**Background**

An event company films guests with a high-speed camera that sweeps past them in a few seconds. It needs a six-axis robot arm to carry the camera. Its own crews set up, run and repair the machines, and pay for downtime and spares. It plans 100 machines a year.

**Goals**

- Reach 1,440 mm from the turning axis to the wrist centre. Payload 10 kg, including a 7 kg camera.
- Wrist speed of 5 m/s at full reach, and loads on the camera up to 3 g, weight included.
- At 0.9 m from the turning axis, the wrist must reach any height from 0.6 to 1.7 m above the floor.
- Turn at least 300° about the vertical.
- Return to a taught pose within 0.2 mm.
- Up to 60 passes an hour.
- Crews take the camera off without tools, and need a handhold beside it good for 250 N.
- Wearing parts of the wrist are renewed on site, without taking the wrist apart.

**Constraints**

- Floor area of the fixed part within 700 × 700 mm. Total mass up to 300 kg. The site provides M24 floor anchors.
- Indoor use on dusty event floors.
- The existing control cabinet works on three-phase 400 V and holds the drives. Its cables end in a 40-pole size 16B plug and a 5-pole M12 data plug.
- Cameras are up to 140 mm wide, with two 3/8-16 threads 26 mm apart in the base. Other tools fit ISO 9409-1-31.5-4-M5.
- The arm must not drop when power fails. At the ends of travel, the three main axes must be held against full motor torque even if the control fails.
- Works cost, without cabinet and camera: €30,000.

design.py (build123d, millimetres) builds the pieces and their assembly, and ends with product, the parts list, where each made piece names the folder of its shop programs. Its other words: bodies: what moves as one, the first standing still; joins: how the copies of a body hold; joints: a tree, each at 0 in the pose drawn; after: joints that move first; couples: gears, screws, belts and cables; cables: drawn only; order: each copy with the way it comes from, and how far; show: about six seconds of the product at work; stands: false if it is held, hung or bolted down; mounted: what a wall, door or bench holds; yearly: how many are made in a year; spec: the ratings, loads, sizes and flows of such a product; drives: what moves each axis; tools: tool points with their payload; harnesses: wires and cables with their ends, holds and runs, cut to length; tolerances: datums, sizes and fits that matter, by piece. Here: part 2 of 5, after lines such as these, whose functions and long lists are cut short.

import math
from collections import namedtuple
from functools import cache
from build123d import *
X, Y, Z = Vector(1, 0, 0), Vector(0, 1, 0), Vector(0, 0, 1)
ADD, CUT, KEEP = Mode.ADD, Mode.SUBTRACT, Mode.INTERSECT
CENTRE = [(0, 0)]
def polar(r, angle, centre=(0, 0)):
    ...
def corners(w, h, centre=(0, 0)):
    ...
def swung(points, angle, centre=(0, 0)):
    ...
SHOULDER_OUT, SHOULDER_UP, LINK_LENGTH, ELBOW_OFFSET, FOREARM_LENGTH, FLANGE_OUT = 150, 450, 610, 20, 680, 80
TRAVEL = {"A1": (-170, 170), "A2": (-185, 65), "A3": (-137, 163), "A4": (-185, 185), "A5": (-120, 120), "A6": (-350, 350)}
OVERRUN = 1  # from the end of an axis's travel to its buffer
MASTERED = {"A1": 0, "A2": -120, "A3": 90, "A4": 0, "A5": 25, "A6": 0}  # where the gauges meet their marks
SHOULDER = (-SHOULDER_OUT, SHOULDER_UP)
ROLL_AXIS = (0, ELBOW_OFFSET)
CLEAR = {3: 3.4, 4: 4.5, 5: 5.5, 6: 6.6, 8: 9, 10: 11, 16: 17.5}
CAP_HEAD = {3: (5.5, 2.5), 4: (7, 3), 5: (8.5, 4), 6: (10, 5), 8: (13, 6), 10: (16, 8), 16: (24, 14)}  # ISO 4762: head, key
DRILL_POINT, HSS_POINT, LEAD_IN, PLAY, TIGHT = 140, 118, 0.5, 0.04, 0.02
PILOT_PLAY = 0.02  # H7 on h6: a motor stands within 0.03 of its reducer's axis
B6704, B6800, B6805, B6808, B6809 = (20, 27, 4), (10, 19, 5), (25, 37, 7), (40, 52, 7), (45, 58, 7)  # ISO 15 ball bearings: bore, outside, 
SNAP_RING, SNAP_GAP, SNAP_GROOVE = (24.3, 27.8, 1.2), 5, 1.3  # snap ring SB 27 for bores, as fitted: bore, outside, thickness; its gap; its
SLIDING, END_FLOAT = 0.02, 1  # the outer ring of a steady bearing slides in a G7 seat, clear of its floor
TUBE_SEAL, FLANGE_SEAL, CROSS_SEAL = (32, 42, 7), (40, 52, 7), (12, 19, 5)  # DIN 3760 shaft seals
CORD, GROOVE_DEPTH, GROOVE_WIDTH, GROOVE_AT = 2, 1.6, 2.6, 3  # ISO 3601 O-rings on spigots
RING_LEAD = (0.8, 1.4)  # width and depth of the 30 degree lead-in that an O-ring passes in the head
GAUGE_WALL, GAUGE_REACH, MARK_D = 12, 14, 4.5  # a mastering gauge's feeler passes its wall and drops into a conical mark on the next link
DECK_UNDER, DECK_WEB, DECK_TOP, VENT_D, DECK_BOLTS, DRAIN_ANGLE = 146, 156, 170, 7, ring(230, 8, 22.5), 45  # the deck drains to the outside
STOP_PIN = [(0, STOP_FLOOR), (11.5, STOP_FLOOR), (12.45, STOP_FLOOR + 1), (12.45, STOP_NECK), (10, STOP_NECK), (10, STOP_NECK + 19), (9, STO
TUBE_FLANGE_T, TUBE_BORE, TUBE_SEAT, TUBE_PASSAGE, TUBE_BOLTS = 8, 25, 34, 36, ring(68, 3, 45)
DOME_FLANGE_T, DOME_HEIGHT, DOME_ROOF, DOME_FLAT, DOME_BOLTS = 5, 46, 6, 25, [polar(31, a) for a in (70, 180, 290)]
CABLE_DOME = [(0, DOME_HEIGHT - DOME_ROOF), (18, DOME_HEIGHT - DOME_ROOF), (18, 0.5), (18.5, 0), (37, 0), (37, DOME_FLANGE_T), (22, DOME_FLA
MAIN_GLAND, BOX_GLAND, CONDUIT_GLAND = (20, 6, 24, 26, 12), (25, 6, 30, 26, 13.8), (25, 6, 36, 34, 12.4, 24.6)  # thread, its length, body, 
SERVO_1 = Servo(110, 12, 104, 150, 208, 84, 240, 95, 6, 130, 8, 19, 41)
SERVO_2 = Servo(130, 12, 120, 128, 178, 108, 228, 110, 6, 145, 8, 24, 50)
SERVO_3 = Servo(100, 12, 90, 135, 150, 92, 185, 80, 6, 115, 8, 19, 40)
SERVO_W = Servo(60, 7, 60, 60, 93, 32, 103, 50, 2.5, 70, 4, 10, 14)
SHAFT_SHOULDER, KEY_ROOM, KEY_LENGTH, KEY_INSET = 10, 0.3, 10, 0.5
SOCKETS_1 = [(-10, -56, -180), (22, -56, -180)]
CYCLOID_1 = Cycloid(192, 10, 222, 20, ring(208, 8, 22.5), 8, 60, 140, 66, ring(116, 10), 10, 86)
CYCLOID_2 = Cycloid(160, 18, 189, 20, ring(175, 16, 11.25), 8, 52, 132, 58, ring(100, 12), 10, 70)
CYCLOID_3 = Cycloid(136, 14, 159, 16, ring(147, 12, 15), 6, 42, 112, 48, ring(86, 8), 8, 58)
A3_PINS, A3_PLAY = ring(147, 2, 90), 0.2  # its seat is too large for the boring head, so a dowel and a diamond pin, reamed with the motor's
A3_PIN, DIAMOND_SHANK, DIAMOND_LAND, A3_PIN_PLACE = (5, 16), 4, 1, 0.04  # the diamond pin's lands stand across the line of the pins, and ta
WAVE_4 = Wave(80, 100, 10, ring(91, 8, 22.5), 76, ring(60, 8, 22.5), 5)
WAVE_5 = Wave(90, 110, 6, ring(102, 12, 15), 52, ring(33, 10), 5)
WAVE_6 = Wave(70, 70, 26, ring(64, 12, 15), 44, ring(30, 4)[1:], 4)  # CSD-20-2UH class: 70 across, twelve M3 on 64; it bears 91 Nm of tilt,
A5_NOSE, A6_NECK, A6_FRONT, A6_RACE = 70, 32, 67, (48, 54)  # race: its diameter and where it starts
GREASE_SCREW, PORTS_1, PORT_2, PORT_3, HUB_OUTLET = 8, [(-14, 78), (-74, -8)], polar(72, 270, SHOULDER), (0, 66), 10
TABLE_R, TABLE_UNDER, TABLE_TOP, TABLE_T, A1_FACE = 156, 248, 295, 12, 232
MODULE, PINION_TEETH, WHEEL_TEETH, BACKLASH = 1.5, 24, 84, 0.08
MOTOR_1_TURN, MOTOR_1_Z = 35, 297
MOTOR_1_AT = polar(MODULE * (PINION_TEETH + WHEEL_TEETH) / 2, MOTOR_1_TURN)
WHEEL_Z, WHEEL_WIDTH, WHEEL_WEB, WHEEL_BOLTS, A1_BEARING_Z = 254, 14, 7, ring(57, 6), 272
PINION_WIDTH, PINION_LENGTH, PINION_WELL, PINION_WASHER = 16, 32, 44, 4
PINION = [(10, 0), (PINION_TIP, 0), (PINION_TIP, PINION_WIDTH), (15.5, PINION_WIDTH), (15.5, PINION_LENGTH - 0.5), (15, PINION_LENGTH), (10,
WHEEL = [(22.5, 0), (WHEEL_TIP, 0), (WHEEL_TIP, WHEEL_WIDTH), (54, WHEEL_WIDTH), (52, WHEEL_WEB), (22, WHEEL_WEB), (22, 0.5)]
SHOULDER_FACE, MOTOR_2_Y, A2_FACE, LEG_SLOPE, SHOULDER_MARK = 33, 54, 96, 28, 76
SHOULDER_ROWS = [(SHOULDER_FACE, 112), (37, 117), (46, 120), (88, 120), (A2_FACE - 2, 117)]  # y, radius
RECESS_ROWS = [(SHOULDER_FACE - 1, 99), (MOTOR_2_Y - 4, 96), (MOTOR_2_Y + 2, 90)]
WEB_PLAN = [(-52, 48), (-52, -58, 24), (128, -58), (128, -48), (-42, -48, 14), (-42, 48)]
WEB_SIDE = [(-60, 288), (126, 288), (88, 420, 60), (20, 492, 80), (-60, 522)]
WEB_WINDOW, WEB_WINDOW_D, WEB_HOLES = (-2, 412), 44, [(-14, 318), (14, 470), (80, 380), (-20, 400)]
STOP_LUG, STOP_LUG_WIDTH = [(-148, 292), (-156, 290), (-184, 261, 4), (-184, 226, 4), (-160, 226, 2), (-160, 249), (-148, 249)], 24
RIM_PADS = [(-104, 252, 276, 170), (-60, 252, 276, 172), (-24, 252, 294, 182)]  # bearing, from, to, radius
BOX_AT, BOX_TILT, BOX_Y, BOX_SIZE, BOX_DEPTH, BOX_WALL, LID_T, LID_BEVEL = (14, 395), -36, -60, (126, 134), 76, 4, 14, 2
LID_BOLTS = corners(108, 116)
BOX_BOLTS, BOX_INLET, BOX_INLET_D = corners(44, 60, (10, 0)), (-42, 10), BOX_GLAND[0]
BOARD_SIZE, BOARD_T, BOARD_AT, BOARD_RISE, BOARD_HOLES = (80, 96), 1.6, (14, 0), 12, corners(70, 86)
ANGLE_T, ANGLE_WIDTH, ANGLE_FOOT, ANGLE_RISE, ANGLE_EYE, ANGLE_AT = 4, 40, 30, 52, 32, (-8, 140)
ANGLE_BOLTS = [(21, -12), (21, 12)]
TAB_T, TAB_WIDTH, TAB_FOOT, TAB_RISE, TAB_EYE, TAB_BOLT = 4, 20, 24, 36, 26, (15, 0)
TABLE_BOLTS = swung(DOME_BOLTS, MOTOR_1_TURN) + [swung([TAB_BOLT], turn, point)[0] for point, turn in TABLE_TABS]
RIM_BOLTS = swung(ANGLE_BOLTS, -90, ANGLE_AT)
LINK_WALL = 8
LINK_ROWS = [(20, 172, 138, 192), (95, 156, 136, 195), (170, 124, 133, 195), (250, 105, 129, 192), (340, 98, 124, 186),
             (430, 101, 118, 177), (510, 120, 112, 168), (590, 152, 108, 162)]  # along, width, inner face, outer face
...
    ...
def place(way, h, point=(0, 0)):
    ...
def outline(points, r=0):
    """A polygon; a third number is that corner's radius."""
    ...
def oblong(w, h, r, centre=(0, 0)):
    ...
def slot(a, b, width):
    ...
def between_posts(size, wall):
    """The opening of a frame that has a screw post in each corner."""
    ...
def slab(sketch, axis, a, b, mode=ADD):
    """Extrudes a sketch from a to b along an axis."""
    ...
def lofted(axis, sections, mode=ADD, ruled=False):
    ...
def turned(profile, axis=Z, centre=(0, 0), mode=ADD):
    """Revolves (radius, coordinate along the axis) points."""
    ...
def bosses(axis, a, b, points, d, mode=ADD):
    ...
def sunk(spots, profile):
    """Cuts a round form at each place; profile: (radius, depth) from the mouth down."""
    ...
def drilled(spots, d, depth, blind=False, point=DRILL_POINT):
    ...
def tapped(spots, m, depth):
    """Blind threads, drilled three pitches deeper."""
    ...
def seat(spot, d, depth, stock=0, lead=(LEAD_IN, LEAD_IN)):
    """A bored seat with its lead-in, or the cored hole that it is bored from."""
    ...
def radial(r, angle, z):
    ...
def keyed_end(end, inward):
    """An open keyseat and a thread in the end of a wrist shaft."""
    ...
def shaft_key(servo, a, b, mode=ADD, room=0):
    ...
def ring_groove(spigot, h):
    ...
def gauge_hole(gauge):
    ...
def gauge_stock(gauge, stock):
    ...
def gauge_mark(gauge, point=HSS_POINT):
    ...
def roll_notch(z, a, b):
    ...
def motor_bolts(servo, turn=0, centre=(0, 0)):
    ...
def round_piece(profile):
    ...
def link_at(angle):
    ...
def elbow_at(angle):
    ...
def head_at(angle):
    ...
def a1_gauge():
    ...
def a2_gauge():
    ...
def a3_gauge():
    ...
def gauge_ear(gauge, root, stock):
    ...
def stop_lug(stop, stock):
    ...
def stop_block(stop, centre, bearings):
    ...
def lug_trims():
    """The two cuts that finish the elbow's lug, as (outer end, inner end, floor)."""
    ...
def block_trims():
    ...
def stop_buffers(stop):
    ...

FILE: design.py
def make_cable_dome():
    with BuildPart() as dome:
        turned(CABLE_DOME)
        slab(oblong(40, 80, 0, (DOME_FLAT + 20, 0)), Z, 0, DOME_FLANGE_T, CUT)
        drilled(places(Z, DOME_FLANGE_T, DOME_BOLTS), CLEAR[5], DOME_FLANGE_T)
        drilled(places(Z, DOME_HEIGHT), MAIN_GLAND[0], DOME_ROOF)
    return dome.part


def make_stop_pin():
    return round_piece(STOP_PIN)


def bent_angle(t, width, foot, rise):
    slab(outline([(foot, 0), (foot, t), (t, t, t), (t, rise), (0, rise), (0, 0, 2 * t)]), Y, -width / 2, width / 2)


def make_conduit_bracket():
    with BuildPart() as bracket:
        bent_angle(ANGLE_T, ANGLE_WIDTH, ANGLE_FOOT, ANGLE_RISE)
        drilled(places(-X, 0, [(0, ANGLE_EYE)]), 25, ANGLE_T)
        drilled(places(Z, ANGLE_T, ANGLE_BOLTS), CLEAR[5], ANGLE_T)
    return bracket.part


def make_cable_tab():
    with BuildPart() as tab:
        bent_angle(TAB_T, TAB_WIDTH, TAB_FOOT, TAB_RISE)
        drilled(places(-X, 0, [(0, TAB_EYE)]), CLEAR[8], TAB_T)
        drilled(places(Z, TAB_T, [TAB_BOLT]), CLEAR[5], TAB_T)
    return tab.part


# ================================================================ column
def shoulder_outline(r, floor):
    """A circle about A2 that runs down to the turntable."""
    heel = polar(r, 270 - LEG_SLOPE, SHOULDER)
    back = polar(r, 0, SHOULDER)
    with BuildSketch() as sketch:
        with BuildLine():
            ThreePointArc(back, polar(r, 120, SHOULDER), heel)
            Polyline(heel, (heel[0] + (heel[1] - floor) / math.tan(math.radians(LEG_SLOPE)), floor), (back[0], floor), back)
        make_face()
    return sketch.sketch


def column_casting(stock=0):
    deck = TABLE_TOP - TABLE_T
    with BuildPart() as web:
        slab(outline(WEB_PLAN), Z, deck + 6, 530)
        slab(outline(WEB_SIDE), Y, -70, 70, KEEP)
    with BuildPart() as column:
        # turntable with its skirt and the collar that takes the A1 reducer
        turned([(0, TABLE_TOP), (TABLE_R, TABLE_TOP, 6), (TABLE_R, TABLE_UNDER), (147, TABLE_UNDER), (146, deck, 5), (105, deck, 5), (105, 250),
                (114, 244), (114, A1_FACE - stock), (0, A1_FACE - stock)])
        bosses(Z, A1_FACE + 4, deck + 1, swung(CYCLOID_1.bolts, MOTOR_1_TURN), 19)
        bosses(Z, A1_FACE + 4, deck + 1, [MOTOR_1_AT], PINION_WELL + 18)
        turned([(0, A1_FACE - stock), (92, A1_FACE - stock), (92, deck, 5), (36, deck, 3), (34, A1_BEARING_Z - END_FLOAT - stock), (0, A1_BEARING_Z - END_FLOAT - stock)], mode=CUT)
        # bosses keep the threads in the table from opening into the grease
        bosses(Z, deck - 10, deck + 1, motor_bolts(SERVO_1, MOTOR_1_TURN, MOTOR_1_AT), 18)
        bosses(Z, deck - 6, deck + 1, TABLE_BOLTS, 13)
        slab(outline(swung(corners(SERVO_1.frame, SERVO_1.frame), MOTOR_1_TURN, MOTOR_1_AT), 14), Z, deck + 6, MOTOR_1_Z + stock)
        bosses(Z, WHEEL_Z - 7, MOTOR_1_Z + stock, [MOTOR_1_AT], PINION_WELL, CUT)
        slab(outline(STOP_LUG), Y, -STOP_LUG_WIDTH / 2, STOP_LUG_WIDTH / 2)
        for angle, low, high, r in RIM_PADS:
            face = Plane(radial(r, angle, (low + high) / 2))
            loft([face * oblong(34, high - low - 3, 3), face.offset(149 - r) * oblong(40, high - low, 4)])
            with Locations(face.location):
                Cylinder(7, 4)
        # shoulder barrel, recessed for the motor and cored out round the reducer's ring
        lofted(Y, [(y, shoulder_outline(r, deck + 8)) for y, r in SHOULDER_ROWS], ruled=True)
        add(web.part)
        lofted(Y, [(y, shoulder_outline(r, TABLE_TOP + 10)) for y, r in RECESS_ROWS], CUT, ruled=True)
        slab(shoulder_outline(109, TABLE_TOP + 6), Y, MOTOR_2_Y + 14, A2_FACE, CUT)
        turned([(0, MOTOR_2_Y - stock), (83, MOTOR_2_Y - stock), (83, MOTOR_2_Y + 6), (96, MOTOR_2_Y + 6), (96, A2_FACE + stock), (0, A2_FACE + stock)], Y, SHOULDER)
        seat(place(Y, A2_FACE, SHOULDER), CYCLOID_2.spigot, CYCLOID_2.pilot + 1, stock)
        turned([(0, 48), (24, 48), (24, 68), (58, 68), (62, 83), (0, 83)], Y, SHOULDER, CUT)
        slab(slot(polar(50, 270, SHOULDER), PORT_2, 12), Y, 68, 83, CUT)
        slab(outline(swung(corners(16, 2, (110, 0)), SHOULDER_MARK, SHOULDER)), Y, SHOULDER_FACE, SHOULDER_FACE + 1, CUT)
        stop_block(STOPS["A2"], SHOULDER, [180 + end for end in TRAVEL["A2"]])
        gauge_ear(a2_gauge(), polar(118, GAUGE_2[1], SHOULDER), stock)
        with Locations(a1_gauge()):
            Cylinder(8, GAUGE_WALL - 3, align=(Align.CENTER, Align.CENTER, Align.MAX))
        gauge_stock(a1_gauge(), stock)
        bosses(Y, -55, BOX_Y - stock, swung(BOX_BOLTS, BOX_TILT, BOX_AT), 16)
        bosses(Y, -62, -40, swung([BOX_INLET], BOX_TILT, BOX_AT), BOX_INLET_D + 11, CUT)
        bosses(X, -56, -38, [WEB_WINDOW], WEB_WINDOW_D, CUT)
    return column.part


def make_column():
    with BuildPart() as column:
        add(column_casting())
        seat(place(-Z, A1_FACE), CYCLOID_1.spigot, CYCLOID_1.pilot + 1)
        tapped(places(-Z, A1_FACE, swung(CYCLOID_1.bolts, MOTOR_1_TURN)), CYCLOID_1.screw, 17)
        seat(place(-Z, A1_BEARING_Z - END_FLOAT), B6808[1] + SLIDING, B6808[2] + 2 * END_FLOAT)
        drilled(places(Z, TABLE_TOP), TUBE_SEAL[1], TUBE_SEAL[2])
        drilled(places(Z, TABLE_TOP), TUBE_PASSAGE, 20)
        seat(place(Z, MOTOR_1_Z, MOTOR_1_AT), SERVO_1.spigot, SERVO_1.pilot + 1)
        tapped(places(Z, MOTOR_1_Z, motor_bolts(SERVO_1, MOTOR_1_TURN, MOTOR_1_AT)), SERVO_1.screw, 15)
        tapped(places(Z, TABLE_TOP, TABLE_BOLTS), 5, 10)
        drilled(places(Z, TABLE_TOP, RIM_BOLTS), 5, TABLE_T + 3)
        seat(place(-Y, MOTOR_2_Y, SHOULDER), SERVO_2.spigot, SERVO_2.pilot + 1)
        tapped(places(-Y, MOTOR_2_Y, motor_bolts(SERVO_2, 0, SHOULDER)), SERVO_2.screw, 15)
        tapped(places(Y, A2_FACE, swung(CYCLOID_2.bolts, 0, SHOULDER)), CYCLOID_2.screw, 17)
        tapped(places(-X, STOP_LUG[2][0], [(0, 243)]), 6, 10)
        drilled(places(-Y, BOX_Y, swung(BOX_BOLTS, BOX_TILT, BOX_AT)), 5, 13)
        drilled(places(-Y, BOX_Y, WEB_HOLES), VENT_D, 13)
        drilled(places(Z, TABLE_TOP, PORTS_1), GREASE_SCREW, TABLE_T)
        drilled(places(-Y, MOTOR_2_Y, [PORT_2]), GREASE_SCREW, 15)
        gauge_hole(a1_gauge())
        gauge_hole(a2_gauge())
    return column.part


def gear_outline(teeth):
    """Involute teeth, 20 degrees, with a tooth on +X."""
    pitch = MODULE * teeth / 2
    base, root, tip = pitch * math.cos(math.radians(20)), pitch - 1.25 * MODULE, pitch + MODULE + 0.1

    def half(r):
        rolled = [math.acos(min(base / radius, 1)) for radius in (pitch, r)]
        return math.degrees((math.pi * MODULE / 2 - BACKLASH) / (2 * pitch) + math.tan(rolled[0]) - rolled[0] - math.tan(rolled[1]) + rolled[1])

    radii = [root + (tip - root) * k / 6 for k in range(7)]
    with BuildSketch() as sketch:
        with BuildLine():
            for angle in (360 * k / teeth for k in range(teeth)):
                rising, falling = ([polar(r, angle + side * half(r)) for r in radii] for side in (-1, 1))
                Spline(*rising)
                Line(rising[-1], falling[-1])
                Spline(*falling[::-1])
                Line(falling[0], polar(root, angle + 360 / teeth - half(root)))
        make_face()
    return sketch.sketch


def make_pinion():
    with BuildPart() as pinion:
        turned(PINION)
        slab(gear_outline(PINION_TEETH), Z, 0, PINION_LENGTH, KEEP)
        shaft_key(SERVO_1, 0, PINION_LENGTH, CUT, KEY_ROOM)
    return pinion.part


def make_wheel():
    with BuildPart() as wheel:
        turned(WHEEL)
        slab(gear_outline(WHEEL_TEETH), Z, 0, WHEEL_WIDTH, KEEP)
        drilled(places(Z, WHEEL_WEB, WHEEL_BOLTS), CLEAR[5], WHEEL_WEB)
    return wheel.part


def box_casting(stock=0):
    with BuildPart() as box:
        slab(oblong(*BOX_SIZE, 9), Z, -stock, BOX_DEPTH + stock)
        slab(between_posts(BOX_SIZE, BOX_WALL), Z, BOX_WALL + 2, BOX_DEPTH + stock, CUT)
    return box.part


def make_resolver_box():
    with BuildPart() as box:
        add(box_casting())
        drilled(places(-Z, 0, BOX_BOLTS), CLEAR[5], BOX_WALL + 2)
        drilled(places(-Z, 0, [BOX_INLET]), BOX_INLET_D, BOX_WALL + 2)
        drilled(places(-Z, 0, swung(BOARD_HOLES, 0, BOARD_AT)), 3, BOX_WALL + 2)
        tapped(places(Z, BOX_DEPTH, LID_BOLTS), 5, 13)
    return box.part


def make_box_lid():
    with BuildPart() as lid:
        slab(oblong(*BOX_SIZE, 9), Z, 0, LID_T)
        chamfer(lid.edges().group_by(Axis.Z)[-1], LID_BEVEL)
        slab(between_posts(BOX_SIZE, BOX_WALL), Z, 0, LID_T - 5, CUT)
        drilled(places(Z, LID_T, LID_BOLTS), CLEAR[5], LID_T)
        drilled(places(Z, LID_T, LID_BOLTS), 11, 4)
    return lid.part


def make_resolver_board():
    with BuildPart() as board:
        slab(oblong(*BOARD_SIZE, 0), Z, 0, BOARD_T)
        drilled(places(Z, BOARD_T, BOARD_HOLES), 3.2, BOARD_T)
    return board.part


# ================================================================ link arm
def link_sections(wall):
    return [(z, oblong(width - 2 * wall, outer - inner - 2 * wall, 14 - wall, (0, (inner + outer) / 2))) for z, width, inner, outer in LINK_ROWS]

def link_casting(stock=0):
    with BuildPart() as room:
        lofted(Z, link_sections(LINK_WALL))
        for hub in HUBS:
            bosses(Y, hub.skirt, hub.face + HUB_FLOOR - 4, [hub.at], hub.r + hub.waist - 4, CUT)
            bosses(Y, hub.skirt, hub.face + HUB_DEPTH, [hub.at], 2 * (hub.waist - LINK_WALL - 1), CUT)
    with BuildPart() as link:
        lofted(Z, link_sections(0))
        for hub in HUBS:
            end = hub.face + HUB_DEPTH
            turned([(0, hub.skirt), (hub.r, hub.skirt, 3), (hub.r, hub.skirt + 27, 20), (hub.waist, hub.face + 6, 20), (hub.waist, end - 2, 4),
                    (84, end - 2), (84, end + stock), (0, end + stock)], Y, hub.at)
            bosses(Y, hub.skirt - stock, hub.skirt + 1, [hub.at], 2 * (hub.r - 3))
        for stop in STOPS.values():
            stop_lug(stop, stock)
        slab(oblong(*LINK_PAD, 10, LINK_PAD_AT), Y, LINK_PAD_Y, LINK_PAD_Y + 8)
        slab(outline(LINK_RAMP), X, -LINK_RAMP_WIDTH / 2, LINK_RAMP_WIDTH / 2)
        slab(oblong(*LINK_HATCH, 12, LINK_HATCH_AT), Y, LINK_HATCH_ROOT, LINK_HATCH_Y + stock)
        add(room.part, mode=CUT)
        bosses(Y, LINK_HATCH_ROOT, LINK_HATCH_Y + stock, [LINK_HATCH_AT], LINK_WINDOW, CUT)
        bosses(Y, LINK_POST_Y - 18, LINK_POST_Y + stock, [LINK_CLIP], 16)
        bosses(Y, LINK_POST_Y - 18, LINK_EARTH_Y + stock, [LINK_EARTH], 14)
        for hub in HUBS:
            mouth, inner, boss, face, end = hub.r - LINK_WALL, hub.waist - LINK_WALL, hub.gear.boss / 2, hub.face, hub.face + HUB_DEPTH
            turned([(0, hub.skirt - stock), (mouth, hub.skirt - stock), (mouth, hub.skirt + 25), (inner + 1, face - 1, 5), (boss + 7, face - 1), (boss + 5, face - 3),
                    (boss + 5, face - 3 - stock), (20, face - 3 - stock), (20, face + 2), (0, face + 2)], Y, hub.at, CUT)
            pad = face + HUB_FLOOR
            turned([(0, face + HUB_OUTLET), (9, face + HUB_OUTLET), (12, face + HUB_WEB), (boss - 32, face + HUB_WEB), (boss - 26, pad), (boss - 26, pad + stock), (boss - 5, pad + stock),
                    (boss - 5, pad), (boss + 1, face + 9), (inner, face + 9, 2), (inner, end - 10, 3), (HUB_MOUTH, end - 10), (HUB_MOUTH, end + stock), (0, end + stock)], Y, hub.at, CUT)
    return link.part


def make_link_arm():
    with BuildPart() as link:
        add(link_casting())
        for hub in HUBS:
            seat(place(-Y, hub.face - 3, hub.at), hub.gear.boss, 3)
            drilled(places(-Y, hub.face, swung(hub.gear.out_bolts, 0, hub.at)), CLEAR[hub.gear.out_screw], HUB_FLOOR)
            drilled(places(-Y, hub.face, [hub.at]), GREASE_SCREW, HUB_OUTLET)
            drilled(places(Y, hub.face + HUB_DEPTH, swung(HUB_BOLTS, 0, hub.at)), 4, 11)
        drilled(places(Y, LINK_HATCH_Y, swung(LINK_HATCH_BOLTS, 0, LINK_HATCH_AT)), 4, 26)
        tapped(places(Y, LINK_EARTH_Y, [LINK_EARTH]), 4, 8.5)
        tapped(places(Y, LINK_POST_Y, [LINK_CLIP]), 5, 11.5)
        for outer, inner, floor in lug_trims():
            slab(slot(outer, inner, TRIM_CUTTER), Y, floor, A3_FACE, CUT)
        for stop in STOPS.values():
            tapped(stop_buffers(stop), stop.buffer[2], stop.buffer[3] + 2)
        gauge_mark(link_at(MASTERED["A2"]).inverse() * a2_gauge())
        gauge_mark(elbow_at(MASTERED["A3"]) * a3_gauge())
    return link.part


def pressure_ring(gear):
    circle = 2 * math.hypot(*gear.out_bolts[0])
    with BuildPart() as washer:
        bosses(Z, 0, PRESSURE_RING_T, CENTRE, circle + PRESSURE_RING_WIDTH)
        drilled(places(Z, PRESSURE_RING_T), circle - PRESSURE_RING_WIDTH, PRESSURE_RING_T)
        drilled(places(Z, PRESSURE_RING_T, gear.out_bolts), CLEAR[gear.out_screw], PRESSURE_RING_T)
    return washer.part


def make_a2_pressure_ring():
    return pressure_ring(CYCLOID_2)


def make_a3_pressure_ring():
    return pressure_ring(CYCLOID_3)


def make_link_cover():
    with BuildPart() as cover:
        slab(oblong(*LINK_HATCH, 12), Z, 0, LINK_COVER_T)
        drilled(places(Z, LINK_COVER_T, LINK_HATCH_BOLTS), CLEAR[4], LINK_COVER_T)
    return cover.part


def make_hub_cover():
    with BuildPart() as cover:
        turned(HUB_COVER)
        drilled(places(Z, HUB_COVER_T), 25, HUB_COVER_T)
        drilled(places(Z, HUB_COVER_RIM, HUB_BOLTS), CLEAR[4], HUB_COVER_RIM)
    return cover.part


# ================================================================ elbow
def elbow_sections(wall):
    """Flat sides, a small bevel above and a deep one below the crease."""
    side, lean, r = ARM_WIDTH / 2 - wall, 0.4 * wall, 10 - wall
    sections = []
    for x, belly, crease, top in ELBOW_ROWS:
        half = [(48 - lean, belly + wall, 2 * r), (side, crease + lean, r), (side, top - 10 - lean, r), (56 - lean, top - wall, r)]
        sections.append((x, outline(half + [(-u, v, k) for u, v, k in half[::-1]])))
    return sections


def elbow_casting(stock=0):
    side, wall_x = ARM_WIDTH / 2, ELBOW_BACK - 8
    with BuildPart() as room:
        lofted(X, elbow_sections(ELBOW_WALL))
        slab(outline([(A4_WALL, -120), (wall_x, -120), (wall_x, 100), (A4_WALL, 100)]), Y, -side, side, KEEP)
        slab(oblong(200, 300, 0), X, BULKHEAD[0], BULKHEAD[1], CUT)
        bosses(X, ROLL_BEARING_X - END_FLOAT - stock, BULKHEAD[1], [ROLL_AXIS], 70, CUT)
        bosses(X, BULKHEAD[1], MOTOR_4_X - SLIDE_T, SLIDE_4_BOLTS, 16, CUT)
        bosses(Y, 46, side, CENTRE, 2 * ELBOW_R - 2, CUT)
        bosses(Y, 62, side, [CONDUIT_INLET], 38, CUT)
        bosses(Y, -side, DIMPLE_Y + 7, [DIMPLE_AT], 36, CUT)
        slab(outline([(-218, 70), (-218, -42), (-70, -72), (-70, 70)]), Y, -side, -side + HATCH_T + 6, CUT)
        bosses(Y, -side, -53, HATCH_BOLTS, 12, CUT)
        slab(slot(ELBOW_EARTHS[0], (wall_x, ELBOW_EARTHS[0][1]), 14), Y, *EARTH_RIB_Y, CUT)
        for x, z in PLUG_PLATE_BOLTS:
            slab(slot((x, z), (x, TOP_PAD_Z), 12), Y, ROLL_CLIP_RISE + PLUG_PLATE_T, ROLL_CLIP_RISE + PLUG_PLATE_T + 10, CUT)
    with BuildPart() as cup:
        bosses(Y, CUP_Y, MOTOR_3_Y + 14, [CUP_AT], CUP_D)
        bosses(Y, CUP_Y, MOTOR_3_Y + 4, [CUP_AT], CUP_BORE, CUT)
        slab(oblong(200, 100, 0, (0, -6)), Y, CUP_Y, 0, CUT)
    with BuildSketch() as window:
        add(outline(HATCH_WINDOW, 3))
        with Locations(*HATCH_BOLTS):
            Circle(6.5, mode=CUT)
        with Locations((-207, 59), (-207, -33)):
            Rectangle(12, 8, mode=CUT)
    with BuildSketch() as oil_room:
        Circle(ELBOW_R - 8)
        add(outline([(-80, -20), (-80, -92), (-45, -92), (-10, -81)]))
        add(oblong(200, 200, 0, (ELBOW_BACK + 100, 0)), mode=KEEP)
    with BuildPart() as elbow:
        lofted(X, elbow_sections(0))
        turned(ELBOW_NOSE, X, ROLL_AXIS, KEEP)
        slab(outline([(ELBOW_BACK, MOTOR_3_Y + 3, 5), (20, MOTOR_3_Y + 3), (20, -90), (ELBOW_BACK, -90)]), Z, -120, 100, CUT)
        turned([(0, MOTOR_3_Y + 3), (ELBOW_R, MOTOR_3_Y + 3, 6), (ELBOW_R, A3_FACE + stock), (0, A3_FACE + stock)], Y)
        slab(oblong(SERVO_3.frame + 2, SERVO_3.frame + 2, 12), Y, MOTOR_3_Y - stock, MOTOR_3_Y + 5)
        add(cup.part)
        bosses(Y, SIDE_BOSS_Y - stock, -62, SIDE_BOSSES, 20)
        bosses(Y, side - 4, A3_FACE + stock, [CONDUIT_INLET], 40)
        slab(oblong(*TOP_BOSS, 8, TOP_PAD_AT), Z, 77, TOP_PAD_Z + stock)
        slab(outline(TOP_RAMP), Y, *TOP_RAMP_Y)
        slab(outline(PAD_RAMP), Y, -49, 49)
        bosses(Z, 76, 85, [TOP_STUB], 12)
        stop_block(STOPS["A3"], (0, 0), ELBOW_ENDS)
        gauge_ear(a3_gauge(), polar(ELBOW_R, GAUGE_3[1]), stock)
        bosses(Z, BELLY_Z, -96, swung([TAB_BOLT], -90, BELLY_TAB), 26)
        add(room.part, mode=CUT)
        slab(window.sketch, Y, -side - 1, EARTH_RIB_Y[0], CUT)
        slab(oil_room.sketch, Y, MOTOR_3_Y + 13, 44, CUT)
        slab(oblong(NICHE[0] + 2 * NICHE_WALL, NICHE[1] + 2 * NICHE_WALL, 10 + NICHE_WALL, NICHE_AT) & oil_room.sketch, Y, MOTOR_3_Y + 13, NICHE_Y[1] + NICHE_WALL)
        slab(oblong(*NICHE, 10, NICHE_AT), Y, *NICHE_Y, CUT)
        seat(place(-Y, MOTOR_3_Y), SERVO_3.spigot, 20, stock)
        turned([(0, 40), (70, 40), (70, 50), (62, 54), (62, 66), (0, 66)], Y, mode=CUT)
        bosses(Y, MOTOR_3_Y + 10, MOTOR_3_Y + 26, motor_bolts(SERVO_3), 18)
        seat(place(Y, A3_FACE), CYCLOID_3.spigot, CYCLOID_3.pilot + 1, stock)
        bosses(X, ROLL_SEAM, A4_FACE - stock, [ROLL_AXIS], WAVE_4.flange + 3 - 2 * stock, CUT)
        seat(place(-X, A4_FACE, ROLL_AXIS), WAVE_4.body, 22, stock)
        bosses(X, A4_WALL, BULKHEAD[1], [ROLL_AXIS], ROLL_PASSAGE - 2 * stock, CUT)
        sunk(places(-Y, -side, [DIMPLE_AT]), [(19, -1), (10, side + DIMPLE_Y), (0, side + DIMPLE_Y)])
    return elbow.part


def make_elbow_housing():
    side = ARM_WIDTH / 2
    with BuildPart() as elbow:
        add(elbow_casting())
        tapped(places(Y, A3_FACE, CYCLOID_3.bolts), CYCLOID_3.screw, 16)
        for spot, d in zip(places(Y, A3_FACE, A3_PINS), (A3_PIN[0], DIAMOND_SHANK)):
            drilled([spot], d, 11, blind=True)
        drilled(places(Y, A3_FACE, [CONDUIT_INLET]), 25, 16)
        drilled(places(Y, A3_FACE, FAR_SIDE_BOLTS), 6, 10)
        for outer, inner, floor in block_trims():
            slab(slot(outer, inner, TRIM_CUTTER), Y, floor, LINK_PAD_Y, CUT)
        tapped(places(-Y, MOTOR_3_Y, motor_bolts(SERVO_3)), SERVO_3.screw, 16)
        drilled(places(-Y, MOTOR_3_Y, [PORT_3]), GREASE_SCREW, 14)
        slab(outline(HATCH, 5.5), Y, -side - 1, -side + HATCH_T, CUT)
        tapped(places(-Y, -side + HATCH_T, HATCH_BOLTS), 4, 10)
        tapped(places(-Y, SIDE_BOSS_Y, SIDE_BOSSES), 6, 9)
        drilled(places(-Y, DIMPLE_Y, [DIMPLE_AT]), 6, 7)
        tapped(places(-X, A4_FACE, swung(WAVE_4.bolts, 0, ROLL_AXIS)), 4, 11.5)
        seat(place(-X, ROLL_BEARING_X - END_FLOAT, ROLL_AXIS), B6809[1] + SLIDING, B6809[2] + 2 * END_FLOAT)
        tapped(places(X, MOTOR_4_X - SLIDE_T, SLIDE_4_BOLTS), 6, 13)
        drilled(places(X, ELBOW_BACK, SLIDE_4_BOLTS), GREASE_SCREW, 9)  # for the driver
        roll_notch(ELBOW_OFFSET, ROLL_SEAM, ROLL_SEAM + 1 + NOTCH_LENGTHS[0])
        drilled(places(Z, TOP_PAD_Z, swung(TOP_PAD_BOLTS, 0, TOP_PAD_AT)), 5, 14)
        drilled(places(-Z, BELLY_Z, [BELLY_HOLE]), GROMMET_SEAT, 24)
        tapped(places(-Z, BELLY_Z, swung([TAB_BOLT], -90, BELLY_TAB)), 5, 12)
        drilled(places(-Y, ROLL_CLIP_RISE + PLUG_PLATE_T, PLUG_PLATE_BOLTS), 5, 10)
        drilled(places(-Y, EARTH_RIB_Y[0], ELBOW_EARTHS), 4, EARTH_RIB_Y[1] - EARTH_RIB_Y[0])
        gauge_hole(a3_gauge())
    return elbow.part


def make_access_cover():
    with BuildPart() as cover:
        with BuildSketch():
            add(outline(HATCH, 5.5))
            offset(amount=-0.5)
        extrude(amount=HATCH_T)
        drilled(places(Z, HATCH_T, HATCH_BOLTS), CLEAR[4], HATCH_T)
        drilled(places(Z, HATCH_T, HATCH_BOLTS), 10, 4)
    return cover.part


def make_load_plate():
    with BuildPart() as plate:
        slab(oblong(*TOP_PAD_SIZE, 5), Z, 0, TOP_PAD_T)
        drilled(places(Z, TOP_PAD_T, TOP_PAD_BOLTS), CLEAR[5], TOP_PAD_T)
    return plate.part


def make_plug_plate():
    with BuildPart() as plate:
        slab(outline(PLUG_PLATE, 3), Z, 0, PLUG_PLATE_T)
        drilled(places(Z, PLUG_PLATE_T, POWER_SOCKETS), POWER_THREAD + 0.3, PLUG_PLATE_T)
        for point in SIGNAL_SOCKETS:
            slab(oblong(*SIGNAL_WINDOW, 0, point), Z, 0, PLUG_PLATE_T, CUT)
        drilled(places(Z, PLUG_PLATE_T, PLUG_PLATE_BOLTS), CLEAR[5], PLUG_PLATE_T)
        drilled(places(Z, PLUG_PLATE_T, [ELBOW_CLIP]), 5, PLUG_PLATE_T)
    return plate.part


def make_roll_shaft():
    with BuildPart() as shaft:
        turned(ROLL_SHAFT)
        turned(corners(SNAP_RING[1] - ROLL_BORE, SNAP_GROOVE, (ROLL_BORE / 2, SNAP_FLANK - SNAP_GROOVE / 2)), mode=CUT)
        tooth_gaps(ROLL_TEETH)
        drilled(places(Z, ROLL_FLANGE_T, ROLL_BOLTS), CLEAR[4], ROLL_FLANGE_T)
    return shaft.part


def make_cable_sleeve():
    return round_piece(CABLE_SLEEVE)


# ================================================================ belt stages
def tooth_flank(away=0):
    """One side of the tooth gap on +X, or a line that far off it: where the root arc ends, and where the tip arc starts and ends."""
    root, tip_at = (PULLEY_ROOT + GAP_R, 0), PULLEY_R - TOOTH_TIP_R
    bearing = GAP_FLARE + math.degrees(math.asin((GAP_R + TOOTH_TIP_R - root[0] * math.sin(math.radians(GAP_FLARE))) / tip_at))
    return polar(GAP_R - away, GAP_FLARE + 90, root), polar(TOOTH_TIP_R + away, GAP_FLARE - 90, polar(tip_at, bearing)), polar(PULLEY_R + away, bearing)


def tooth_gaps(start):
    flank, step = tooth_flank(), 360 / PULLEY_TEETH
    gap = [(u, -v) for u, v in flank[::-1]] + [(PULLEY_ROOT, 0), *flank]
    with BuildSketch(Plane.XY.offset(start)) as gaps:
        Circle(PULLEY_R + 1)
        with BuildLine():
            for k in range(PULLEY_TEETH):
                points = swung(gap, k * step)
                RadiusArc(*points[:2], -TOOTH_TIP_R)
                Line(*points[1:3])
                ThreePointArc(*points[2:5])
                Line(*points[4:6])
                RadiusArc(*points[5:], -TOOTH_TIP_R)
                RadiusArc(points[-1], swung(gap, (k + 1) * step)[0], -PULLEY_R)
        make_face(mode=CUT)
    extrude(gaps.sketch, PULLEY_LENGTH, mode=CUT)


def make_pulley():
    with BuildPart() as pulley:
        turned(PULLEY)
        tooth_gaps(PULLEY_RIM)
        shaft_key(SERVO_W, 0, PULLEY_SEAT, CUT, KEY_ROOM)
    return pulley.part


def motor_slide(shape, motor, bolts, pull):
    """A plate that carries a wrist motor and moves along pull in its slots."""
    slab(shape, Z, 0, SLIDE_T)
    drilled(places(Z, SLIDE_T, [motor]), SERVO_W.spigot + 0.4, SLIDE_T)
    drilled(places(Z, SLIDE_T, motor_bolts(SERVO_W, 0, motor)), SERVO_W.screw, SLIDE_T)
    for bolt in bolts:
        slab(slot(polar(-SLIDE_TRAVEL / 2, pull, bolt), polar(SLIDE_TRAVEL / 2, pull, bolt), CLEAR[6]), Z, 0, SLIDE_T, CUT)


def make_a4_slide():
    low = ELBOW_OFFSET - SPAN["A4"]
    with BuildPart() as slide:
        motor_slide(outline([(30, low - 30), (30, low + 31), (-18, low + 31), (-18, 35), (-50, 35), (-50, -18), (-30, -38), (-30, low - 30)], 4), (0, low), SLIDE_4_BOLTS, 90)
    return slide.part


def wrist_slide(axis):
    start, end = SLIDE_BOLTS[0][0] - 11, SPAN[axis] + 31
    half = [(start, 42), (end - 60, 42), (end - 40, 31), (end, 31)]
    motor_slide(outline(half + [(u, -v) for u, v in half[::-1]], 6), (SPAN[axis], 0), SLIDE_BOLTS, 0)


def make_a5_slide():
    with BuildPart() as slide:
        wrist_slide("A5")
        drilled(places(Z, SLIDE_T, [(SPAN["A6"], 0)]), SERVO_W.cap + 2 * SLIDE_TRAVEL + 2, SLIDE_T)
    return slide.part


def make_a6_slide():
    with BuildPart() as slide:
        wrist_slide("A6")
    return slide.part


# ================================================================ forearm and wrist
def tube_body(wall, start):
    with BuildPart() as body:
        rows = [(start, TUBE_ROWS[0][1]), (FORK_END + 1, TUBE_ROWS[0][1]), *TUBE_ROWS[1:]]
        lofted(X, [(x, oblong(width - 2 * wall, ARM_HEIGHT - 2 * wall, 16 - wall)) for x, width in rows], ruled=True)
        turned([(0, 100), (98 - wall, 100), (98 - wall, 268, 60), (80 - wall, 302, 30), (66 - wall, TUBE_END + 6), (0, TUBE_END + 6)], X, mode=KEEP)
    return body.part


def tube_casting(stock=0):
    rebate = FORK_R - TUBE_COVER_T
    with BuildPart() as room:
        add(tube_body(TUBE_WALL, FORK_END - 10))
        slab(oblong(200, 200, 0), X, TUBE_FLOOR + 3, TUBE_END + 10, CUT)
        bosses(X, TUBE_FLOOR - 2, TUBE_END, CENTRE, TUBE_BOSS, CUT)
        for y, z in FORK_BOLTS + FORK_PINS:
            slab(slot((y, z), (y, 1.3 * z), 14), X, FORK_END - 10, FORK_END + 21, CUT)
        slab(oblong(TUBE_HATCH[0] + 10, TUBE_HATCH[1] + 10, 12, TUBE_HATCH_AT), Z, rebate - 5, FORK_R, CUT)
        bosses(Z, rebate - 8, FORK_R, swung(TUBE_HATCH_BOLTS, 0, TUBE_HATCH_AT), 12, CUT)
        for (x, y), (under, top) in ((FOREARM_CLIP, CLIP_SHELF_Z), (FOREARM_EARTH, EARTH_SHELF_Z)):
            wall = math.copysign(ARM_WIDTH / 2, y)
            slab(outline([(x - 5, y), (x + 5, y), (x + 11, wall), (x - 11, wall)]), Z, under, top - 2, CUT)
            bosses(Z, under, top + stock, [(x, y)], 12, CUT)
    with BuildPart() as tube:
        add(tube_body(0, FORK_END - stock))
        slab(oblong(200, 200, 0), X, TUBE_END + stock, TUBE_END + 10, CUT)
        slab(oblong(*BELT_HATCH, 8, BELT_HATCH_AT), Y, ARM_WIDTH / 2 - 1, BELT_HATCH_Y + stock)
        add(room.part, mode=CUT)
        slab(Pos(*BELT_HATCH_AT) * between_posts(BELT_HATCH, 7), Y, ARM_WIDTH / 2 - TUBE_WALL - 1, BELT_HATCH_Y + stock, CUT)
        slab(Pos(*TUBE_HATCH_AT) * between_posts(TUBE_HATCH, 7), Z, rebate - 8, FORK_R, CUT)
        bosses(Z, -FORK_R - 2, -FORK_R + TUBE_WALL, [TUBE_BREATHER], 16)
    return tube.part


def make_forearm_tube():
    output = FOREARM_LENGTH + A4_OUTPUT
    with BuildPart() as tube:
        add(tube_casting())
        seat(place(X, TUBE_END), WAVE_4.boss, TUBE_END - output)
        drilled(places(X, output, WAVE_4.out_bolts), CLEAR[5], 12)
        drilled(places(-X, TUBE_FLOOR - 2, WAVE_4.out_bolts), 12.5, 2)
        drilled(places(X, output), SLEEVE_D, SLEEVE_SEAT)
        drilled(places(X, output), SLEEVE_COLLAR[0] + 1, SLEEVE_COLLAR[1])
        drilled(places(Y, BELT_HATCH_Y, swung(BELT_HATCH_BOLTS, 0, BELT_HATCH_AT)), 4, 8)
        tapped(places(-X, FORK_END, FORK_BOLTS), 6, 14)
        drilled(places(-X, FORK_END, FORK_PINS), 5.1, 9, blind=True)
        drilled(places(-Z, -FORK_R - 2, [TUBE_BREATHER]), 6, TUBE_WALL + 2)
        slab(oblong(*TUBE_HATCH, 8, TUBE_HATCH_AT), Z, FORK_R - TUBE_COVER_T, FORK_R, CUT)
        drilled(places(Z, FORK_R - TUBE_COVER_T, swung(TUBE_HATCH_BOLTS, 0, TUBE_HATCH_AT)), 4, 8)
        for shelf, (under, top), m in ((FOREARM_CLIP, CLIP_SHELF_Z, 5), (FOREARM_EARTH, EARTH_SHELF_Z, 4)):
            drilled(places(Z, top, [shelf]), m, top - under)
        roll_notch(0, TUBE_END - NOTCH_LENGTHS[1], TUBE_END)
    return tube.part


def make_forearm_cover():
    with BuildPart() as cover:
        slab(oblong(TUBE_HATCH[0] - 1, TUBE_HATCH[1] - 1, 7.5), Z, 0, TUBE_COVER_T)
        drilled(places(Z, TUBE_COVER_T, TUBE_HATCH_BOLTS), CLEAR[4], TUBE_COVER_T)
    return cover.part


def make_belt_hatch():
    with BuildPart() as cover:
        slab(oblong(*BELT_HATCH, 8), Z, 0, TUBE_COVER_T)
        drilled(places(Z, TUBE_COVER_T, BELT_HATCH_BOLTS), CLEAR[4], TUBE_COVER_T)
    return cover.part


def cheek_outline(r, end, swell=0):
    """Round about A5; the swell runs out to a half height of r."""
    nose, knee = r + swell, [(SWELL_END, r)] if swell else []
    tangent = math.degrees(math.atan2(r, SWELL_END) + math.acos(nose / math.hypot(r, SWELL_END)))
    upper = [(end, r), *knee, polar(nose, tangent)]
    with BuildSketch() as sketch:
        with BuildLine():
            ThreePointArc(polar(nose, tangent), (-nose, 0), polar(nose, -tangent))
            Polyline(*[(x, -z) for x, z in upper[::-1]], *upper)
        make_face()
    return sketch.sketch


def cover_bolts(swell):
    sides = [(x, side * (COVER_BOLT_R + swell * max(1 - x / SWELL_END, 0))) for x in COVER_BOLT_X for side in (-1, 1)]
    return sides + [polar(COVER_BOLT_R + swell, angle) for angle in COVER_BOLT_ANGLES]


def a5_gauge():
    return place(-Y, -FORK_GAP - GAUGE_WALL, polar(GAUGE_5_R, GAUGE_5_ANGLE))


def a5_buffers():
    """Seats in the crotch; the nose lies flat on a buffer at each end of its overrun."""
    return [head_at(end + way * OVERRUN) * place(X * way, -way * (NOSE_D / 2 + WRIST_BUFFER[1]), (0, CROTCH_BUFFER_AT)) for end, way in zip(TRAVEL["A5"], (-1, 1))]


def head_ports():
    return [Rot(0, angle, 0) * place(Z, HEAD_PORT_R) for angle in HEAD_PORTS]


def fork_casting(stock=0):
    end, window, half = FORK_END + stock, SPAN["A6"] - SERVO_W.frame / 2 - SLIDE_TRAVEL, SERVO_W.frame / 2 + 2
    with BuildPart() as room:
        slab(outline([(98, -53, 5), (end, -53), (end, 53), (98, 53, 5), (67, 0, 12)]), Y, -FORK_GAP + 1, FORK_GAP - 1)
        slab(outline([(window, -half, 8), (end, -half), (end, half), (window, half, 8)]), Y, -CHEEK - 5, CHEEK + 5)
        for y, z in FORK_BOLTS:
            slab(slot((y, z), (y, 1.3 * z), 22), X, 70, end, CUT)
        for side in (-1, 1):
            bosses(Y, side * 26, side * FORK_GAP, SLIDE_BOLTS, 12, CUT)
        sunk(a5_buffers(), [(13, 0), (5, 15), (0, 15)])
    with BuildPart() as fork:
        slab(cheek_outline(FORK_R, end), Y, -FORK_SIDE - stock, FORK_SIDE + stock)
        slab(cheek_outline(FORK_R, FORK_END, FAR_SWELL), Y, FORK_GAP, FORK_SIDE + stock)
        slab(outline(CROTCH), Y, -FORK_GAP, FORK_GAP, CUT)
        slab(slot(*(polar(r, GAUGE_5_ANGLE) for r in (FORK_R - 4, GAUGE_5_R)), 14), Y, -FORK_GAP, -FORK_GAP - GAUGE_WALL)
        gauge_stock(a5_gauge(), stock)
        for side, swell, *_ in CHEEKS:
            slab(cheek_outline(BELT_ROOM_R, FORK_END + 3, swell), Y, side * (CHEEK + stock), side * (FORK_SIDE + stock), CUT)
        add(room.part, mode=CUT)
        slab(oblong(*FORK_PAD, 2, FORK_PAD_AT), Z, -FORK_R, -FORK_R - FORK_PAD_T)
        bosses(Z, -FORK_R, -FORK_R - FORK_PAD_T, FORK_EYES, 11)
        sunk(a5_buffers(), [(10.5, -4), (8.5, 0), (0, 0)])
        for side, _, bore, _ in CHEEKS:
            seat(place(Y * side, side * CHEEK), bore, 12, stock)
    return fork.part

def make_wrist_fork():
    with BuildPart() as fork:
        add(fork_casting())
        for side, swell, _, circle in CHEEKS:
            drilled(places(Y * side, side * CHEEK, circle), 4, 8)
            tapped(places(Y * side, side * CHEEK, SLIDE_BOLTS), 6, 13)
            tapped(places(Y * side, side * FORK_SIDE, cover_bolts(swell)), 4, 9)
        drilled(places(X, FORK_END, FORK_BOLTS), CLEAR[6], FORK_END - FORK_BOLT_X)
        bosses(X, 70, FORK_BOLT_X, FORK_BOLTS, 14, CUT)
        drilled(places(X, FORK_END, FORK_PINS), 5.1, 8, blind=True)
        tapped(places(-Z, -FORK_R - FORK_PAD_T, FORK_EYES), 5, 8)
        tapped(a5_buffers(), WRIST_BUFFER[2], WRIST_BUFFER[3] + 1.5)
        gauge_hole(a5_gauge())
    return fork.part


def make_belt_cover(swell=0):
    top = COVER_ROWS[-1][0]
    hollow = [(0, BELT_ROOM_R, COVER_WALL), (12, BELT_ROOM_R, 4), (top - COVER_WALL, 38, 10)]  # height, radius, end wall
    with BuildPart() as cover:
        lofted(Z, [(h, cheek_outline(r, FORK_END - (FORK_R - r) / 3, swell)) for h, r in COVER_ROWS], ruled=True)
        lofted(Z, [(h, cheek_outline(r, FORK_END - wall, swell)) for h, r, wall in hollow], CUT, ruled=True)
        drilled(places(Z, top, cover_bolts(swell)), CLEAR[4], top)
        drilled(places(Z, top, cover_bolts(swell)), 10, top - COVER_SEAT)
    return cover.part


def make_gear_cover():
    return make_belt_cover(FAR_SWELL)


def head_casting(stock=0):
    with BuildPart() as head:
        bosses(Z, 0, NOSE_END + stock, CENTRE, NOSE_D)
        turned([(0, -43), (HEAD_R - 7, -43), (HEAD_R, -28, 20), (HEAD_R + 2, 0, 100), (HEAD_R, 28, 20), (HEAD_R - 7, 43), (0, 43)], Y)
        slab(oblong(200, 200, 0), Y, -HEAD_WIDTH / 2 - stock, HEAD_WIDTH / 2 + stock, KEEP)
        seat(place(Z, NOSE_END), WAVE_6.body, NOSE_END - A6_FRONT + WAVE_6.thick + 0.5, stock, RING_LEAD)
        bosses(Y, -50, 0, CENTRE, HEAD_BORE - 2 * stock, CUT)
        bosses(Y, 0, HEAD_WALL_Y - stock, CENTRE, HEAD_BORE - 1 - 2 * stock, CUT)
        bosses(Z, 0, NOSE_END, CENTRE, A6_NECK + 6, CUT)
        slab(Rot(0, 0, 90) * cheek_outline(HEAD_R - 7, A6_BACK - 9), Y, -17, 17, CUT)
        for side, d in ((-1, RING_SEAT), (1, A5_NOSE)):
            bosses(Y, side * (HEAD_RECESS_Y + stock), side * 50, CENTRE, d + 3 - 2 * stock, CUT)
    return head.part


def make_wrist_head():
    with BuildPart() as head:
        add(head_casting())
        seat(place(Y, HEAD_RECESS_Y), WAVE_5.boss, HEAD_RECESS_Y - A5_OUTPUT)
        drilled(places(Y, A5_OUTPUT, WAVE_5.out_bolts), CLEAR[WAVE_5.out_screw], 9)
        sunk(head_ports(), [(HEAD_PORT_SEAT / 2, -4), (HEAD_PORT_SEAT / 2, 0), (0, 0)])
        drilled(head_ports(), GREASE_SCREW, 8)
        seat(place(-Y, -HEAD_RECESS_Y), HEAD_BORE, HEAD_RECESS_Y - MITRE_BACK, lead=RING_LEAD)
        tapped(places(-Y, -HEAD_RECESS_Y, TRUNNION_BOLTS), 4, 9.5)
        tapped(places(Z, NOSE_END, CAP_BOLTS), 4, 10)
    return head.part


def make_trunnion():
    with BuildPart() as trunnion:
        turned(TRUNNION)
        ring_groove(HEAD_BORE, HEAD_RECESS_Y - GROOVE_AT)
        drilled(places(Z, TRUNNION_FLANGE, TRUNNION_BOLTS), CLEAR[4], TRUNNION_FLANGE - HEAD_RECESS_Y)
    return trunnion.part


def make_bearing_spacer():
    return round_piece(BEARING_SPACER)


def make_bearing_ring():
    with BuildPart() as holder:
        turned(BEARING_RING)
        drilled(places(-Z, CHEEK, RING_BOLTS), CLEAR[4], WAVE_5.thick)
    return holder.part


def make_cross_shaft():
    with BuildPart() as shaft:
        turned(CROSS_SHAFT)
        keyed_end(SHAFT_ENDS[0], 1)
        keyed_end(SHAFT_ENDS[1], -1)
    return shaft.part


def make_nose_cap():
    with BuildPart() as cap:
        turned(NOSE_CAP)
        slab(oblong(2 * NOSE_D, HEAD_WIDTH, 0), Z, NOSE_END, CAP_END, KEEP)
        for circle, m in ((WAVE_6.bolts, 3), (CAP_BOLTS, 4)):
            drilled(places(Z, CAP_END, circle), CLEAR[m], CAP_END - NOSE_END)
            drilled(places(Z, CAP_END, circle), CAP_HEAD[m][0] + 0.5, CAP_END - CAP_SEAT)
        drilled(places(Z, CAP_END, A6_PIN), 4, CAP_END - A6_FRONT)
        drilled([radial(NOSE_D / 2, angle, CAP_HOLE_Z) for angle in CAP_HOLES], CLEAR[4], 4, blind=True, point=HSS_POINT)
        gauge_mark(head_at(MASTERED["A5"]).inverse() * a5_gauge(), DRILL_POINT)
    return cap.part


def make_tool_flange():
    thick = FLANGE_OUT - A6_OUTPUT
    with BuildPart() as flange:
        turned(FLANGE)
        drilled(places(Z, FLANGE_OUT, FLANGE_BOLTS + FLANGE_PIN), 5, thick)
        drilled(places(Z, FLANGE_OUT, WAVE_6.out_bolts), CLEAR[4], thick)
        drilled(places(Z, FLANGE_OUT, WAVE_6.out_bolts), 7.5, FLANGE_OUT - FLANGE_SEAT)
        drilled(places(Z, FLANGE_OUT), CLEAR[5], thick + A6_PILOT[1])
        drilled(places(Z, FLANGE_OUT), 9.5, FLANGE_OUT - CENTRE_SEAT)
    return flange.part


# ================================================================ camera bracket
def make_adapter():
    with BuildPart() as adapter:
        turned(ADAPTER)
        bosses(Z, ADAPTER_FLUTE_START, ADAPTER_RIM, ADAPTER_FLUTES, ADAPTER_FLUTE_D, CUT)
        drilled(places(Z, ADAPTER_END, FLANGE_BOLTS), CLEAR[5], ADAPTER_END - FLANGE_OUT)
        drilled(places(Z, ADAPTER_END, FLANGE_BOLTS), 9.5, ADAPTER_END - ADAPTER_SEAT)
        tapped(places(Z, ADAPTER_END, SPACER_BOLTS), 5, 11.5)
        drilled(places(Z, ADAPTER_RIM, A6_PIN), 4, ADAPTER_RIM - FLANGE_OUT)
        drilled(places(-Z, FLANGE_OUT, FLANGE_PIN), 5.1, 5, blind=True)
    return adapter.part


def make_spacer():
    with BuildPart() as spacer:
        turned(SPACER)
        for z in SPACER_RINGS:
            turned(corners(2 * SPACER_RING[0], SPACER_RING[1], (SPACER[2][0], z)), mode=CUT)
        drilled(places(Z, SPACER_END, SPACER_BOLTS), CLEAR[6], SPACER_END - ADAPTER_END)
    return spacer.part


def make_mount_plate():
    thick = MOUNT_END - SPACER_END
    with BuildPart() as plate:
        slab(outline(MOUNT_PLAN), Z, SPACER_END, MOUNT_END)
        drilled(places(Z, MOUNT_END, SPACER_BOLTS + CLAMP_BOLTS), CLEAR[5], thick)
        drilled(places(Z, MOUNT_END, SPACER_BOLTS), 9.5, MOUNT_END - SPACER_SEAT)
        drilled(places(Z, MOUNT_END, [CATCH_AT]), 6, thick)
        tapped(places(-X, -CLAMP_SIZE[0] / 2, HORN_BOLTS), 4, 8)
    return plate.part


def make_dovetail_clamp():
    end = JAW_X - JAW_GAP
    with BuildPart() as clamp:
        slab(oblong(*CLAMP_SIZE, CLAMP_R), Z, MOUNT_END, CLAMP_TOP)
        slab(outline([(DOVETAIL_X - DOVETAIL_ROOT / 2, CLAMP_END), (DOVETAIL_X - DOVETAIL_FLOOR, CLAMP_FLOOR), (end, CLAMP_FLOOR), (end, MOUNT_END + JAW_BEVEL),
                      (end - JAW_BEVEL, MOUNT_END), (40, MOUNT_END), (40, CLAMP_END)]), Y, -40, 40, CUT)
        tapped(places(-Z, MOUNT_END, CLAMP_BOLTS), 5, 13)
        tapped(places(X, end, [(0, PADDLE_Z)]), PADDLE_SCREW, 20)
        drilled(places(X, end, JAW_PINS), 5, 11, blind=True)
    return clamp.part


def make_clamp_jaw():
    back, half, under = CLAMP_SIZE[0] / 2, CLAMP_SIZE[1] / 2, MOUNT_END + JAW_GAP / 2
    upper, lower = (JAW_TOE[0] - JAW_LIP, JAW_TOE[1] + JAW_LIP), (JAW_HEEL[0] - JAW_BEVEL + 0.5, JAW_HEEL[1] - JAW_BEVEL + 0.5)
    with BuildPart() as jaw:
        slab(outline([(upper[0], CLAMP_TOP), upper, JAW_TOE, (JAW_X, JAW_TOE[1]), JAW_HEEL, lower, (lower[0], under), (back, under), (back, CLAMP_TOP)]), Y, -half, half)
        slab(oblong(*CLAMP_SIZE, CLAMP_R), Z, MOUNT_END, CLAMP_END, KEEP)
        drilled(places(X, back, [(0, PADDLE_Z)]), CLEAR[PADDLE_SCREW], back - JAW_X)
        drilled(places(X, back, JAW_PINS), CLEAR[5], back - JAW_X)
    return jaw.part


def make_camera_plate():
    root, land = DOVETAIL_ROOT / 2, DOVETAIL_LAND
    flank = (land - root) * math.tan(math.radians(DOVETAIL_ANGLE))
    tail = [(root, 0), (land, -flank), (land, -DOVETAIL_DEPTH)]
    with BuildPart() as plate:
        slab(oblong(PLATE_X[1] - PLATE_X[0], PLATE_WIDTH, 2, (sum(PLATE_X) / 2, 0)), Z, CLAMP_END, PLATE_END)
        slab(outline(swung(tail + [(-u, v) for u, v in tail[::-1]], 0, (DOVETAIL_X, CLAMP_END))), Y, -PLATE_WIDTH / 2, PLATE_WIDTH / 2)
        slab(oblong(*CAMERA_SEAT, 4, CAMERA_SEAT_AT), Z, PLATE_END, CAMERA_FACE)
        drilled(places(Z, CAMERA_FACE, CAMERA_HOLES), 9.8, CAMERA_FACE - PLATE_END)
        drilled(places(-Z, PLATE_END, CAMERA_HOLES), *CAMERA_SCREW_SEAT)
        for side in (-1, 1):
            tapped(places(Y * side, side * PLATE_WIDTH / 2, FRAME_BOLTS), 5, 12)
        tapped(places(X, PLATE_X[1], ROD_CLAMP_BOLTS), 4, 12)
    return plate.part


def make_rod_clamp():
    with BuildPart() as clamp:
        slab(outline(ROD_CLAMP), Z, 0, ROD_CLAMP_T)
        drilled(places(Z, ROD_CLAMP_T, [ROD_AT]), ROD_D, ROD_CLAMP_T)
        drilled(places(Z, ROD_CLAMP_T, ROD_CLAMP_BOLTS), CLEAR[4], ROD_CLAMP_T)
        drilled(places(-X, ROD_CLAMP[0][0], [(ROD_AT[1], ROD_CLAMP_T / 2)]), 5, 12)
    return clamp.part


def make_rod():
    with BuildPart() as rod:
        bosses(Z, *ROD_X, CENTRE, ROD_D - 2 * PLAY)
    return rod.part


def make_grip():
    with BuildPart() as grip:
        turned(GRIP)
        bosses(Z, 0, GRIP[-1][1], GRIP_FLUTES, GRIP_FLUTE_D, CUT)
        drilled([radial(GRIP_R, 90, GRIP_SCREW), radial(GRIP_R, -90, GRIP_STUD)], 5, 8)
    return grip.part


def rig_frame(points):
    slab(outline(points, 4), Z, 0, RIG_T)
    for (x, z), length, width in FRAME_SLOTS:
        slab(slot((x - (length - width) / 2, z), (x + (length - width) / 2, z), width), Z, 0, RIG_T, CUT)
    drilled(places(Z, RIG_T, [FRAME_EYE]), 11, RIG_T)
    drilled(places(Z, RIG_T, FRAME_BOLTS), CLEAR[5], RIG_T)
    drilled(places(Z, RIG_T, [STRAP_ENDS[0], STAY_ENDS[0]]), 5, RIG_T)


def make_side_frame():
    with BuildPart() as frame:
        rig_frame(SIDE_FRAME)
        slab(outline(FRAME_PANEL, 4), Z, RIG_T - FRAME_PANEL_DEPTH, RIG_T, CUT)
    return frame.part


def make_far_frame():
    with BuildPart() as frame:
        rig_frame(FAR_FRAME)
    return frame.part


def perforated_strap(ends, width):
    (x0, y0), (x1, y1) = ends
    with BuildPart() as strap:
        slab(slot(*ends, width), Z, 0, RIG_T)
        drilled(places(Z, RIG_T, ends), CLEAR[5], RIG_T)
        drilled(places(Z, RIG_T, [(x0 + (x1 - x0) * k / 4, y0 + (y1 - y0) * k / 4) for k in (1, 2, 3)]), CLEAR[6], RIG_T)
    return strap.part


def make_strap():
    return perforated_strap(STRAP_ENDS, 19)


def make_stay():
    return perforated_strap(STAY_ENDS, 15)


def make_cheese_plate():
    with BuildPart() as plate:
        slab(outline(CHEESE, 4), Z, 0, RIG_T)
        drilled(places(Z, RIG_T, CHEESE_HOLES), CLEAR[6], RIG_T)
        drilled(places(Z, RIG_T, CHEESE_KNOBS + [STRAP_ENDS[1], STAY_ENDS[1]]), 5, RIG_T)
    return plate.part


def make_cable_horn():
    with BuildPart() as horn:
        slab(outline(HORN), Z, 0, HORN_T)
        drilled(places(X, HORN[0][0], [(z, HORN_T / 2 + y) for y, z in HORN_BOLTS]), CLEAR[4], HORN[0][0] - HORN[-1][0])
    return horn.part


def make_accessory_holder():
    with BuildPart() as holder:
        slab(oblong(*HOLDER_SIZE[:2], 4), Z, 0, HOLDER_SIZE[2])
        drilled(places(Z, HOLDER_SIZE[2], [HOLDER_EYE]), CLEAR[5], HOLDER_SIZE[2])
        tapped(places(Z, HOLDER_SIZE[2], [(-8, 0)]), 6, 10)
    return holder.part


# ================================================================ bought units
def spigot_profile(d, length, way=1, play=PILOT_PLAY):
    """From the root of a spigot to its tip, with the O-ring groove."""
    r, floor = (d - play) / 2, d / 2 - GROOVE_DEPTH
    a, b = GROOVE_AT - GROOVE_WIDTH / 2, GROOVE_AT + GROOVE_WIDTH / 2
    groove = [(r, a), (floor, a), (floor, b), (r, b)] if length > b else []
    return [(u, way * h) for u, h in [(r, 0), *groove, (r, length - LEAD_IN), (r - LEAD_IN, length)]]


def rotor_profile(servo, gap=0):
    """Journal, magnet drum, brake disc and resolver rotor; with a gap, the room that they turn in."""
    journal, drum, disc = servo.shaft / 2 + 2 + gap, 0.25 * servo.body + 10 * gap, 0.3 * servo.body + 10 * gap
    front, brake, tail = -servo.flange - 8, -(servo.stack + servo.shield) / 2, 6 - servo.length
    return [(journal, front + gap), (drum, front + gap), (drum, 8 - servo.stack - gap), (journal, 8 - servo.stack - gap), (journal, brake + 2 + gap), (disc, brake + 2 + gap),
            (disc, brake - 2 - gap), (journal, brake - 2 - gap), (journal, tail + 8 + gap), (journal + 4, tail + 8 + gap), (journal + 4, tail - gap), (0, tail - gap)]


def servo_section(servo, width):
    """A square whose corners are relieved for the flange screws."""
    with BuildSketch() as sketch:
        Rectangle(width, width)
        relief = servo.circle - CAP_HEAD[servo.screw][0] - 2
        Rectangle(relief + 8, relief + 8, rotation=45, mode=KEEP)
        with Locations(*motor_bolts(servo)):
            Circle(CAP_HEAD[servo.screw][0] / 2 + 1.5, mode=CUT)
    return sketch.sketch


def servo_housing(servo):
    slab(oblong(servo.frame, servo.frame, servo.frame / 10), Z, -servo.flange, 0)
    drilled(places(Z, 0, motor_bolts(servo)), CLEAR[servo.screw], servo.flange)
    slab(servo_section(servo, servo.body - 3), Z, -servo.stack, -servo.flange)
    slab(servo_section(servo, servo.body), Z, -servo.shield, -servo.stack)
    turned([(0, -servo.shield), (servo.cap / 2, -servo.shield), (servo.cap / 2, 1.5 - servo.length, 3), (servo.cap / 5, 1.5 - servo.length), (servo.cap / 5, -servo.length), (0, -servo.length)])
    turned([(0, 0), *spigot_profile(servo.spigot, servo.pilot), (0, servo.pilot)])
    room = rotor_profile(servo, PLAY)
    turned([(0, servo.pilot), (room[0][0], servo.pilot), *room], mode=CUT)


def screw_heads(z, points, d):
    bosses(Z, z - 4, z, points, d)
    for point in points:
        slab(Pos(*point) * hexagon(d / 2), Z, z - 4, z - 2, CUT)


def servo_details(servo, sockets, thread, grooves=(0.16, 0.22, 0.28)):
    """Cooling grooves, tie-bolt heads and the threaded sockets."""
    for v in grooves:
        for point in corners(servo.body - 3, 2 * v * servo.body):
            slab(oblong(6, 3, 0, point), Z, 8 - servo.stack, -servo.flange - 14, CUT)
    screw_heads(-servo.shield, corners(0.88 * servo.body, 0.56 * servo.body), 6)
    for x, y, z in sockets:
        bosses(Y, y - 8, y + 1, [(x, z)], thread)


def make_a1_motor():
    with BuildPart() as motor:
        servo_housing(SERVO_1)
        slab(oblong(64, 34, 4, (6, SOCKETS_1[0][2])), Y, SOCKETS_1[0][1], -45)
        servo_details(SERVO_1, SOCKETS_1, 20)
    return motor.part
